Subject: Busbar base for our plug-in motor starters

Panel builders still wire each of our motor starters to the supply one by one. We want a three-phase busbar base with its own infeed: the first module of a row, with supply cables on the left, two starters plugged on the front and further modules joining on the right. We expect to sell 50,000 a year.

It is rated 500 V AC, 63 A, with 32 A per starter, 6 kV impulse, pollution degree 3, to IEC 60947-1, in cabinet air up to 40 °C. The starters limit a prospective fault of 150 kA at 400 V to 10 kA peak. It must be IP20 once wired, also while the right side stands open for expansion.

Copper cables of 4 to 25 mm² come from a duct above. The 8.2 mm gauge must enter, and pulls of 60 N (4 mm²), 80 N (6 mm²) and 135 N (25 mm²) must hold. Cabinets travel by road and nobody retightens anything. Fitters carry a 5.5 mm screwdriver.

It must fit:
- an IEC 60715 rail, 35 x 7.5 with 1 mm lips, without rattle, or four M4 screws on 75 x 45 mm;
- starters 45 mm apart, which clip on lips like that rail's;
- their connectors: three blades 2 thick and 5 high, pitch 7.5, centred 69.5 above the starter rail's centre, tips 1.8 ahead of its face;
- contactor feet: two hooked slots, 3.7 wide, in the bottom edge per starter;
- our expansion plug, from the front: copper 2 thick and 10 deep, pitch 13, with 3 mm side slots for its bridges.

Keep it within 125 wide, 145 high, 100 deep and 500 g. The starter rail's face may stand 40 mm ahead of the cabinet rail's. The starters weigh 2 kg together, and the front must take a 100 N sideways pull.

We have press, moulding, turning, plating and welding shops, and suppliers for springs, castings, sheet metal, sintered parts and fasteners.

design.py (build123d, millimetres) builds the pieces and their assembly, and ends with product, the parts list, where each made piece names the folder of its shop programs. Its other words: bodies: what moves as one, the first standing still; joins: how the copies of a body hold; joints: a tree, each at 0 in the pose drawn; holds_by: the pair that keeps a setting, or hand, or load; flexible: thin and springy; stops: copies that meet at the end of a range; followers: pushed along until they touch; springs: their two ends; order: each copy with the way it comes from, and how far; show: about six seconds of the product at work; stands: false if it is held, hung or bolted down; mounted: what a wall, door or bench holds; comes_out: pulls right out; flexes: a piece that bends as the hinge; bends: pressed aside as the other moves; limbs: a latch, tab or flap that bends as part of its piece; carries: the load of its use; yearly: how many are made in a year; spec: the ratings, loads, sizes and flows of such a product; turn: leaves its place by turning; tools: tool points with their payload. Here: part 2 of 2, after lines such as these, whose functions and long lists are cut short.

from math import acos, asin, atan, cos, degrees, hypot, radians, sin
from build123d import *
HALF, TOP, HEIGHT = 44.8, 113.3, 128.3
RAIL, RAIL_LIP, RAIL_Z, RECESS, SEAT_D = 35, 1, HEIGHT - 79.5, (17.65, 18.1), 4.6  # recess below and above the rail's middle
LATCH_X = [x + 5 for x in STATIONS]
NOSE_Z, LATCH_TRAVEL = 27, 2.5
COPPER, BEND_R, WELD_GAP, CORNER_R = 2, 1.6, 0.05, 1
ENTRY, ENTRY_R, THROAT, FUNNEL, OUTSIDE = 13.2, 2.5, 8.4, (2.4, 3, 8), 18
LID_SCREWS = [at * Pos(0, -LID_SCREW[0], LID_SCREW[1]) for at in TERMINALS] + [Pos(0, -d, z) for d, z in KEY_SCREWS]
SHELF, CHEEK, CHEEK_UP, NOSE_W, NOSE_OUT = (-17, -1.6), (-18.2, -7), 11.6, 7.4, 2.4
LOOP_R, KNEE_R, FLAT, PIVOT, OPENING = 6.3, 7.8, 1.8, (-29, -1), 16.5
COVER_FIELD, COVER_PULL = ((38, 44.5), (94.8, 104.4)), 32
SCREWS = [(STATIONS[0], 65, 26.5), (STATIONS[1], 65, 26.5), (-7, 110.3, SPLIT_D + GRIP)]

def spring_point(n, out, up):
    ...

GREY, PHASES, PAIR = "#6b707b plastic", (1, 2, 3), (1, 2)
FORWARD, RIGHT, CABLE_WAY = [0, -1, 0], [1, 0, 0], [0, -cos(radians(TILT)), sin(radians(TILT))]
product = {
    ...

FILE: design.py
    "order": [
        {"put": ["Carrier-1"]},
        {"put": [f"Rail latch-{n}" for n in PAIR], "path": [[0, 0, -26], [0, 35, 0]]},
        {"put": [f"Latch spring-{n}" for n in PAIR], "from": FORWARD, "travel": 30},
        *[{"group": f"phase L{n}", "steps": [
            {"put": [f"Busbar-{n}"]},
            {"put": [f"Link L{n}-1"], "from": [-1, 0, 0], "travel": 20},
            {"put": [f"Tap L{n}-{k}" for k in PAIR], "from": FORWARD, "travel": 20},
            {"put": [f"Cage spring-{n}"], "from": CABLE_WAY, "travel": 45,  # squeezed, hooked over the nose and swung up after tinning
             "turn": {"at": spring_point(n, SHELF[1], -COPPER), "axis": [-1, 0, 0], "angle": 20}}]} for n in PHASES],
        {"group": "infeed", "steps": [
            *[{"put": [f"@phase L{n}"], "from": [0, 0, -1], "travel": 90} for n in PHASES],
            {"put": ["Infeed housing-1"], "from": [-1, 0, 0], "travel": 30},
            {"put": ["Infeed lid-1"], "path": [[13, 0, 0], [0, -90, 0]]},
            {"put": [f"Lid screw-{n + 1}" for n in range(len(LID_SCREWS))], "from": RIGHT, "travel": 20}]},
        {"put": ["@infeed"], "from": FORWARD, "travel": 50},
        {"put": ["Front shell-1"], "from": FORWARD, "travel": 80},
        {"put": [f"Shell screw-{n + 1}" for n in range(len(SCREWS))], "from": FORWARD, "travel": 30},
        {"put": ["End cover-1"], "from": FORWARD, "travel": 40},
    ],
    "show": [
        {"move": {f"latch {n}": LATCH_TRAVEL for n in PAIR}, "seconds": 0.6},
        {"move": {f"latch {n}": 0 for n in PAIR}, "seconds": 0.4},
        {"move": {f"clamp L{n}": OPENING for n in PHASES}, "seconds": 1.2},
        {"move": {f"clamp L{n}": 0 for n in PHASES}, "seconds": 0.8},
        {"move": {"end cover": COVER_PULL}, "seconds": 1.5},
        {"move": {"end cover": 0}, "seconds": 1.5},
    ],
    "carries": [{"on": ["Front shell-1"], "newtons": 20}],  # two starters with their contactors
    "stands": False,
    "mounted": ["Carrier-1"],  # on the rail the two latches hold it as well
    "spec": {"size": [109.3, 86.4, HEIGHT], "grams": 369, "volts": 500, "amps": 63, "hz": 50, "ka": 150, "bil_kv": 6, "watts_lost": 4, "ip": 20,
             # A hand against the column's front, and the IEC 60999 pull on a 25 mm2 cable
             "loads": [{"on": "Infeed housing-1", "newtons": 100, "way": [-1, 0, 0], "at": spring_point(2, FUNNEL[2], 0)},
                       {"on": "Link L2-1", "newtons": 135, "way": CABLE_WAY, "at": spring_point(2, 0, 0)}],
             "mates": [["Carrier-1", "DIN foot", [LATCH_X[1], -SEAT_D, RAIL_Z], FORWARD], ["Front shell-1", "DIN rail"]],
             "swap": {"pull": FORWARD, "grip": "Front shell-1", "release": "latch 1", "live": False, "tools": True}},  # both latches are pressed
}
